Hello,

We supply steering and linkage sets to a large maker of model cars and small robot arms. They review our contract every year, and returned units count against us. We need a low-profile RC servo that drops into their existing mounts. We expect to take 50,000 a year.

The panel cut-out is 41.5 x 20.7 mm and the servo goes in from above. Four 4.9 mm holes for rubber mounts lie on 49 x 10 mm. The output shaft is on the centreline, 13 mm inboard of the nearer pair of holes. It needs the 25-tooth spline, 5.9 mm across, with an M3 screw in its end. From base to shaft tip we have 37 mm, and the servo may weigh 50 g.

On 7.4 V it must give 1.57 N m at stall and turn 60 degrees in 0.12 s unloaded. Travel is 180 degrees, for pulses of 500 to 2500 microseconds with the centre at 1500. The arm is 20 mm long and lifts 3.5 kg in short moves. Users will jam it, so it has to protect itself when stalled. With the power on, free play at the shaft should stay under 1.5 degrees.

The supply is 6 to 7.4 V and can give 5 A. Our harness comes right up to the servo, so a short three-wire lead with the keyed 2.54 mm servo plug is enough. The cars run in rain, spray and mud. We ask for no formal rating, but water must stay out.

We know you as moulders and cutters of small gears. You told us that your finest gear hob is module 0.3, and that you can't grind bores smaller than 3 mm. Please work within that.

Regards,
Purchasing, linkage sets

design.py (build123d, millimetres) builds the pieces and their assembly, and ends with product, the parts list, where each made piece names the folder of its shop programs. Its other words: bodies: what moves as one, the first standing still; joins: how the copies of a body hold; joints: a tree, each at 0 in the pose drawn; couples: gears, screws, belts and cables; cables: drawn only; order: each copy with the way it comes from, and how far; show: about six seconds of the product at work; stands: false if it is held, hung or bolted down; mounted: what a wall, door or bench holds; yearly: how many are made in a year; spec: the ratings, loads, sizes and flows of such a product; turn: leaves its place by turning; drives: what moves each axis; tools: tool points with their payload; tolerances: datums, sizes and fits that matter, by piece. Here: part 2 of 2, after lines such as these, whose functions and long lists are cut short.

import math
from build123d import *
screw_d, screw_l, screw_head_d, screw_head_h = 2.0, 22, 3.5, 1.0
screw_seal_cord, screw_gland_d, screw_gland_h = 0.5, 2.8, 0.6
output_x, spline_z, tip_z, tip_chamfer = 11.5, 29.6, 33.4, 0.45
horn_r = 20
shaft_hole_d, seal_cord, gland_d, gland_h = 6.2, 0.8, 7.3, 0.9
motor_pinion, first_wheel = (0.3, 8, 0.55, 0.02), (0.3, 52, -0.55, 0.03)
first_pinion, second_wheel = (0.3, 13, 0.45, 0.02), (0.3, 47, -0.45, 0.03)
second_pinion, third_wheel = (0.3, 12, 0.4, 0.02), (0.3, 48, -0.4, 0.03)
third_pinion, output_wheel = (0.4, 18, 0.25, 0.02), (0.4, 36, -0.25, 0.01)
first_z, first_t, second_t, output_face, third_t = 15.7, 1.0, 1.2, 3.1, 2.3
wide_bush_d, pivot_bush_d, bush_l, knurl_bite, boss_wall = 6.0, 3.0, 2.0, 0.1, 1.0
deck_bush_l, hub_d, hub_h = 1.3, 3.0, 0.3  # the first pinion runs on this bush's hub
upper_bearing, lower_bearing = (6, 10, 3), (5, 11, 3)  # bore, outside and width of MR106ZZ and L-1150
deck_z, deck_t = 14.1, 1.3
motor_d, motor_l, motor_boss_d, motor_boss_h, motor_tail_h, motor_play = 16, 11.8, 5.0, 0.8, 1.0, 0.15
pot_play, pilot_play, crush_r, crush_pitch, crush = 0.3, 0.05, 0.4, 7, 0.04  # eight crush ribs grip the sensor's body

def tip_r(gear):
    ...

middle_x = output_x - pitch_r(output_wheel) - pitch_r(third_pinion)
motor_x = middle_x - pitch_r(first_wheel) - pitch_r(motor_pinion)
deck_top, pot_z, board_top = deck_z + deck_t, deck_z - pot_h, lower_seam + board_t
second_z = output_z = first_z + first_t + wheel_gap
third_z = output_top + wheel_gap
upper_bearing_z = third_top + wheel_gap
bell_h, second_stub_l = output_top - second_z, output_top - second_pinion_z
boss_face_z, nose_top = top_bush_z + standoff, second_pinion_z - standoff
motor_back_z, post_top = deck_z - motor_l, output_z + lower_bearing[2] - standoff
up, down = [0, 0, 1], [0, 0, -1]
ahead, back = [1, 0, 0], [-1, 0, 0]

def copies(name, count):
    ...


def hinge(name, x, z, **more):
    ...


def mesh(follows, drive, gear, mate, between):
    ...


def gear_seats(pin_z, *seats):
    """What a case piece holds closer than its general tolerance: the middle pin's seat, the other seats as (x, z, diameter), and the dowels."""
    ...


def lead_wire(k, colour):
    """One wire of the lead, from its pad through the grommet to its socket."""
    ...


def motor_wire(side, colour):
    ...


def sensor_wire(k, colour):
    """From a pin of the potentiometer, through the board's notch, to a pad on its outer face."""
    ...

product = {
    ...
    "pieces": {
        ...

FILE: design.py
        "Shaft seal": {"bought": f"ORING {upper_bearing[0]}x{seal_cord}", "material": "rubber NBR"},
        "Screw seal": {"bought": f"ORING {screw_d:g}x{screw_seal_cord}", "material": "rubber NBR"},
        "Plug": {"bought": "JR servo plug for 7.4 V DC supply and signal, 3 sockets at 2.54, keyed, 5 A peak", "material": "PA6", "finish": "black plastic", "grams": 0.5},
    },
    "bodies": {
        "case": ["Middle case-1"],
        "output": ["Output gear-1", "Upper bearing inner-1", "Lower bearing outer-1", "Sensor coupler-1", "Potentiometer shaft-1"],
        "third gear": ["Third pinion-1", "Third wheel-1", "Gear sleeve-1"],
        "second gear": ["Second pinion-1", "Second wheel-1"],
        "first gear": ["First pinion-1", "First wheel-1"],
        "rotor": ["Motor rotor-1", "Motor pinion-1"],
    },
    "joins": [
        ["Third wheel-1", "Third pinion-1", "press"],  # a plain bore on the serrated stub
        ["Second wheel-1", "Second pinion-1", "press"],  # keyed by the stub's teeth
        ["First wheel-1", "First pinion-1", "press"],  # keyed by the stub's teeth
        ["Motor pinion-1", "Motor rotor-1", "press"],
        ["Gear sleeve-1", "Third pinion-1", "press"],  # a ball pushed through brings its bore back to size
        ["Lower bearing outer-1", "Output gear-1", "press"],  # a ground seat with a shoulder; the other rings are a push fit, and shut in
        ["Sensor coupler-1", "Output gear-1", "press"],
        ["Sensor coupler-1", "Potentiometer shaft-1", "press"],  # between the crush ribs: on with 30 N, and no play up to 15 N mm, where the sensor drags with 2
        ["Potentiometer-1", "Middle case-1", "press"],  # between the crush ribs
        ["Middle pin-1", "Deck bush-1", "press"],
        ["Deck bush-1", "Middle case-1", "press"],  # the bushes are knurled, and pressed in hot, so that the nylon flows into the knurl
        ["Pivot bush-1", "Middle case-1", "press"],
        ["Cover bush-1", "Top cover-1", "press"],
        ["Pivot bush-2", "Top cover-1", "press"],
        ["Label-1", "Top cover-1", "glue"],  # self-adhesive
        ["Insulating pad-1", "Sensor clip-1", "glue"],  # self-adhesive
    ],
    "tolerances": {  # the moulds are corrected after the first shots until the seats lie in the middle of their zones
        "Middle case": gear_seats(deck_top - hub_h, (motor_x, nose_top - 1, pivot_bush_d - knurl_bite), (motor_x, deck_z + motor_boss_h / 2, motor_boss_d + pilot_play),
                                  (output_x, post_top - 1, lower_bearing[0])),
        "Top cover": gear_seats(boss_face_z + 1, (motor_x, boss_face_z + 1, pivot_bush_d - knurl_bite), (output_x, boss_face_z + 1, upper_bearing[1])),
    },
    "joints": [
        hinge("output", output_x, upper_bearing_z, range=[-90, 90]),
        hinge("third gear", middle_x, third_z),
        hinge("second gear", motor_x, second_z + bell_h),
        hinge("first gear", middle_x, first_z + first_t),
        hinge("rotor", motor_x, deck_z),
    ],
    "couples": [
        mesh("third gear", "output", third_pinion, output_wheel, ["Third pinion-1", "Output gear-1"]),
        mesh("second gear", "third gear", second_pinion, third_wheel, ["Second pinion-1", "Third wheel-1"]),
        mesh("first gear", "second gear", first_pinion, second_wheel, ["First pinion-1", "Second wheel-1"]),
        mesh("rotor", "first gear", motor_pinion, first_wheel, ["Motor pinion-1", "First wheel-1"]),
    ],
    # 12.5 mN m x 188 = 1.57 N m at stall from 67% efficiency on; in grease the train has 68 to 75%. 18000 rpm / 188, less 3% for drag = 557 degrees a second.
    # Meshes at stall, from the motor on: 10, 34, 119 and 218 N; roots 185, 440, 575 and 530 MPa; flanks 715, 1360, 1920 and 1660 MPa, two thirds of that at the rated torque.
    # The second mesh, of 350 HB, yields at 1600 MPa and lasts at 830, which is more than the motor can give it for good.
    # At stall the middle pin bends to 700 MPa, and no bush presses its nylon seat with more than 27 MPa (12 at the rated torque).
    # With the pull of a 20 mm horn in its worst direction, the lower bearing takes 250 N at stall and the upper one 200 N.
    # Free play at the output: teeth 0.5, bores and pivots 0.34, the pin's upper seat 0.07, bearings 0.08 = 0.99 degrees; the sensor has none.
    "drives": [{"joint": "output", "by": ["Motor-1", "Motor rotor-1"], "rated": 0.69, "peak": 1.57, "speed": 557, "brake": False}],
    "tools": [{"on": "Output gear-1", "at": [output_x + horn_r, 0, tip_z], "payload_kg": 3.5}],
    "stands": False, "mounted": ["Top cover-1"],  # at work it is screwed down by its ears
    # Rail VBAT: 6 to 7.4 V from the receiver, 4.2 A at stall, by the red and brown 22 AWG wires of the lead to J1.
    # Rail +3V3: from regulator U2, 10 mA, for controller U1, the potentiometer and the thermistor.
    # Motor: H-bridge Q1 to Q4 (12 A), with drivers Q5 and Q6, by two 24 AWG wires from pads M1.
    # Current: U1 reads the motor's current in shunt R12, 10 mOhm, and holds it to the limit set in calibration for 1.57 N m at stall, 4.2 A at most.
    # Heat: U1 sums the winding's heat from duty and speed, on top of what thermistor R10 reads at the motor's can, and cuts the drive back at 130 C or after two seconds of stall.
    # Potentiometer: three wires from pads RV1; the wiper goes to the converter of U1. The track runs on 70 degrees past each end of travel.
    # Off the track, or with a broken wire, R11 pulls the wiper to 0 V, where the travel gives 0.7 to 2.6 V; U1 then leaves the motor off.
    # Command: pulses of 0.5 to 2.5 ms by the orange wire to the timer of U1. Resistors hold the bridge off until U1 drives it; there is no brake or stop button.
    "cables": [
        lead_wire(-1, "brown plastic"), lead_wire(0, "red plastic"), lead_wire(1, "orange plastic"),
        motor_wire(-1, "black plastic"), motor_wire(1, "red plastic"),
        sensor_wire(-1, "red plastic"), sensor_wire(0, "yellow plastic"), sensor_wire(1, "black plastic"),
    ],
    "order": [
        {"put": ["Middle case-1"]},
        {"put": ["Deck bush-1", "Pivot bush-1"], "from": up, "travel": 10},
        {"group": "motor", "steps": [{"put": ["Motor-1", "Motor rotor-1"]}, {"put": ["Motor pinion-1"], "from": up, "travel": 5}]},
        {"put": ["@motor"], "from": down, "travel": 20},  # motor and potentiometer come with their wires on
        {"put": copies("Motor screw", 2), "from": up, "travel": 10},
        {"put": ["Potentiometer-1", "Potentiometer shaft-1"], "from": down, "travel": 25},  # set to mid-track, its tab along the case
        {"group": "clip", "steps": [{"put": ["Sensor clip-1"]}, {"put": ["Insulating pad-1"], "from": up, "travel": 4}]},
        {"put": ["@clip"], "from": down, "travel": 12},
        {"put": copies("Clip screw", 2), "from": down, "travel": 15},
        # Every bore, pivot, thrust face and mesh, the open bearing and the shaft seal get synthetic gear grease with PTFE, NLGI 2, as they go in: 0.15 g in all.
        {"group": "first gear", "steps": [{"put": ["First pinion-1"]}, {"put": ["First wheel-1"], "from": down, "travel": 4}]},
        {"put": ["@first gear"], "turn": {"at": [middle_x - tip_r(first_wheel), 0, first_z + first_t], "axis": [0, -1, 0], "angle": 17}, "path": [[1.3, 0, 0], [0, 0, 10]]},  # its rim goes under the hood first
        {"put": ["Middle pin-1"], "from": up, "travel": 15},
        {"group": "second gear", "steps": [{"put": ["Second pinion-1"]}, {"put": ["Second wheel-1"], "from": down, "travel": 8}]},
        {"put": ["@second gear"], "from": up, "travel": 14},
        {"group": "output gear", "steps": [
            {"put": ["Output gear-1"]},
            {"put": ["Sensor coupler-1"], "from": down, "travel": 10},
            {"put": ["Lower bearing inner-1", "Lower bearing outer-1"], "from": down, "travel": 5}]},
        {"put": ["@output gear"], "from": up, "travel": 12},
        {"group": "third gear", "steps": [{"put": ["Third pinion-1"]}, {"put": ["Gear sleeve-1", "Third wheel-1"], "from": up, "travel": 8}]},
        {"put": ["@third gear"], "from": up, "travel": 18},
        {"put": ["Upper bearing inner-1", "Upper bearing outer-1"], "from": up, "travel": 12},
        {"put": ["Seam gasket-2"], "from": up, "travel": 20},
        {"group": "top cover", "steps": [
            {"put": ["Top cover-1"]},
            {"put": ["Cover bush-1", "Pivot bush-2", "Shaft seal-1"], "from": down, "travel": 15}]},
        {"put": ["@top cover"], "from": up, "travel": 20},
        {"group": "board", "steps": [{"put": ["Board-1"]}, {"put": ["Grommet-1"], "from": ahead, "travel": 5}]},  # the lead ties them
        {"put": ["@board"], "from": down, "travel": 8},  # the five inner wires are then soldered, and U1 programmed, on the board's open outer face
        {"group": "bottom cover", "steps": [{"put": ["Bottom cover-1"]}, {"put": ["Seam gasket-1"], "from": up, "travel": 4}]},
        {"put": ["@bottom cover"], "from": down, "travel": 8},
        {"put": copies("Screw seal", 4), "from": down, "travel": 5},
        {"put": copies("Case screw", 4), "from": down, "travel": 25},
        {"put": ["Label-1"], "from": up, "travel": 8},
        {"put": ["Plug-1"], "from": ahead, "travel": 10},  # it comes crimped to the lead, which is threaded through the grommet and soldered before the board goes in
    ],
    "show": [
        {"move": {"output": 90}, "seconds": 1.2},
        {"move": {"output": -90}, "seconds": 2},
        {"move": {"output": 45}, "seconds": 1.6},
        {"move": {"output": 0}, "seconds": 1.2},
    ],
    "spec": {"grams": 42.5, "volts": 7.4, "watts": 31, "size": [None, None, tip_z], "loads": [{"joint": "output", "newton_metres": 1.57}]},
}
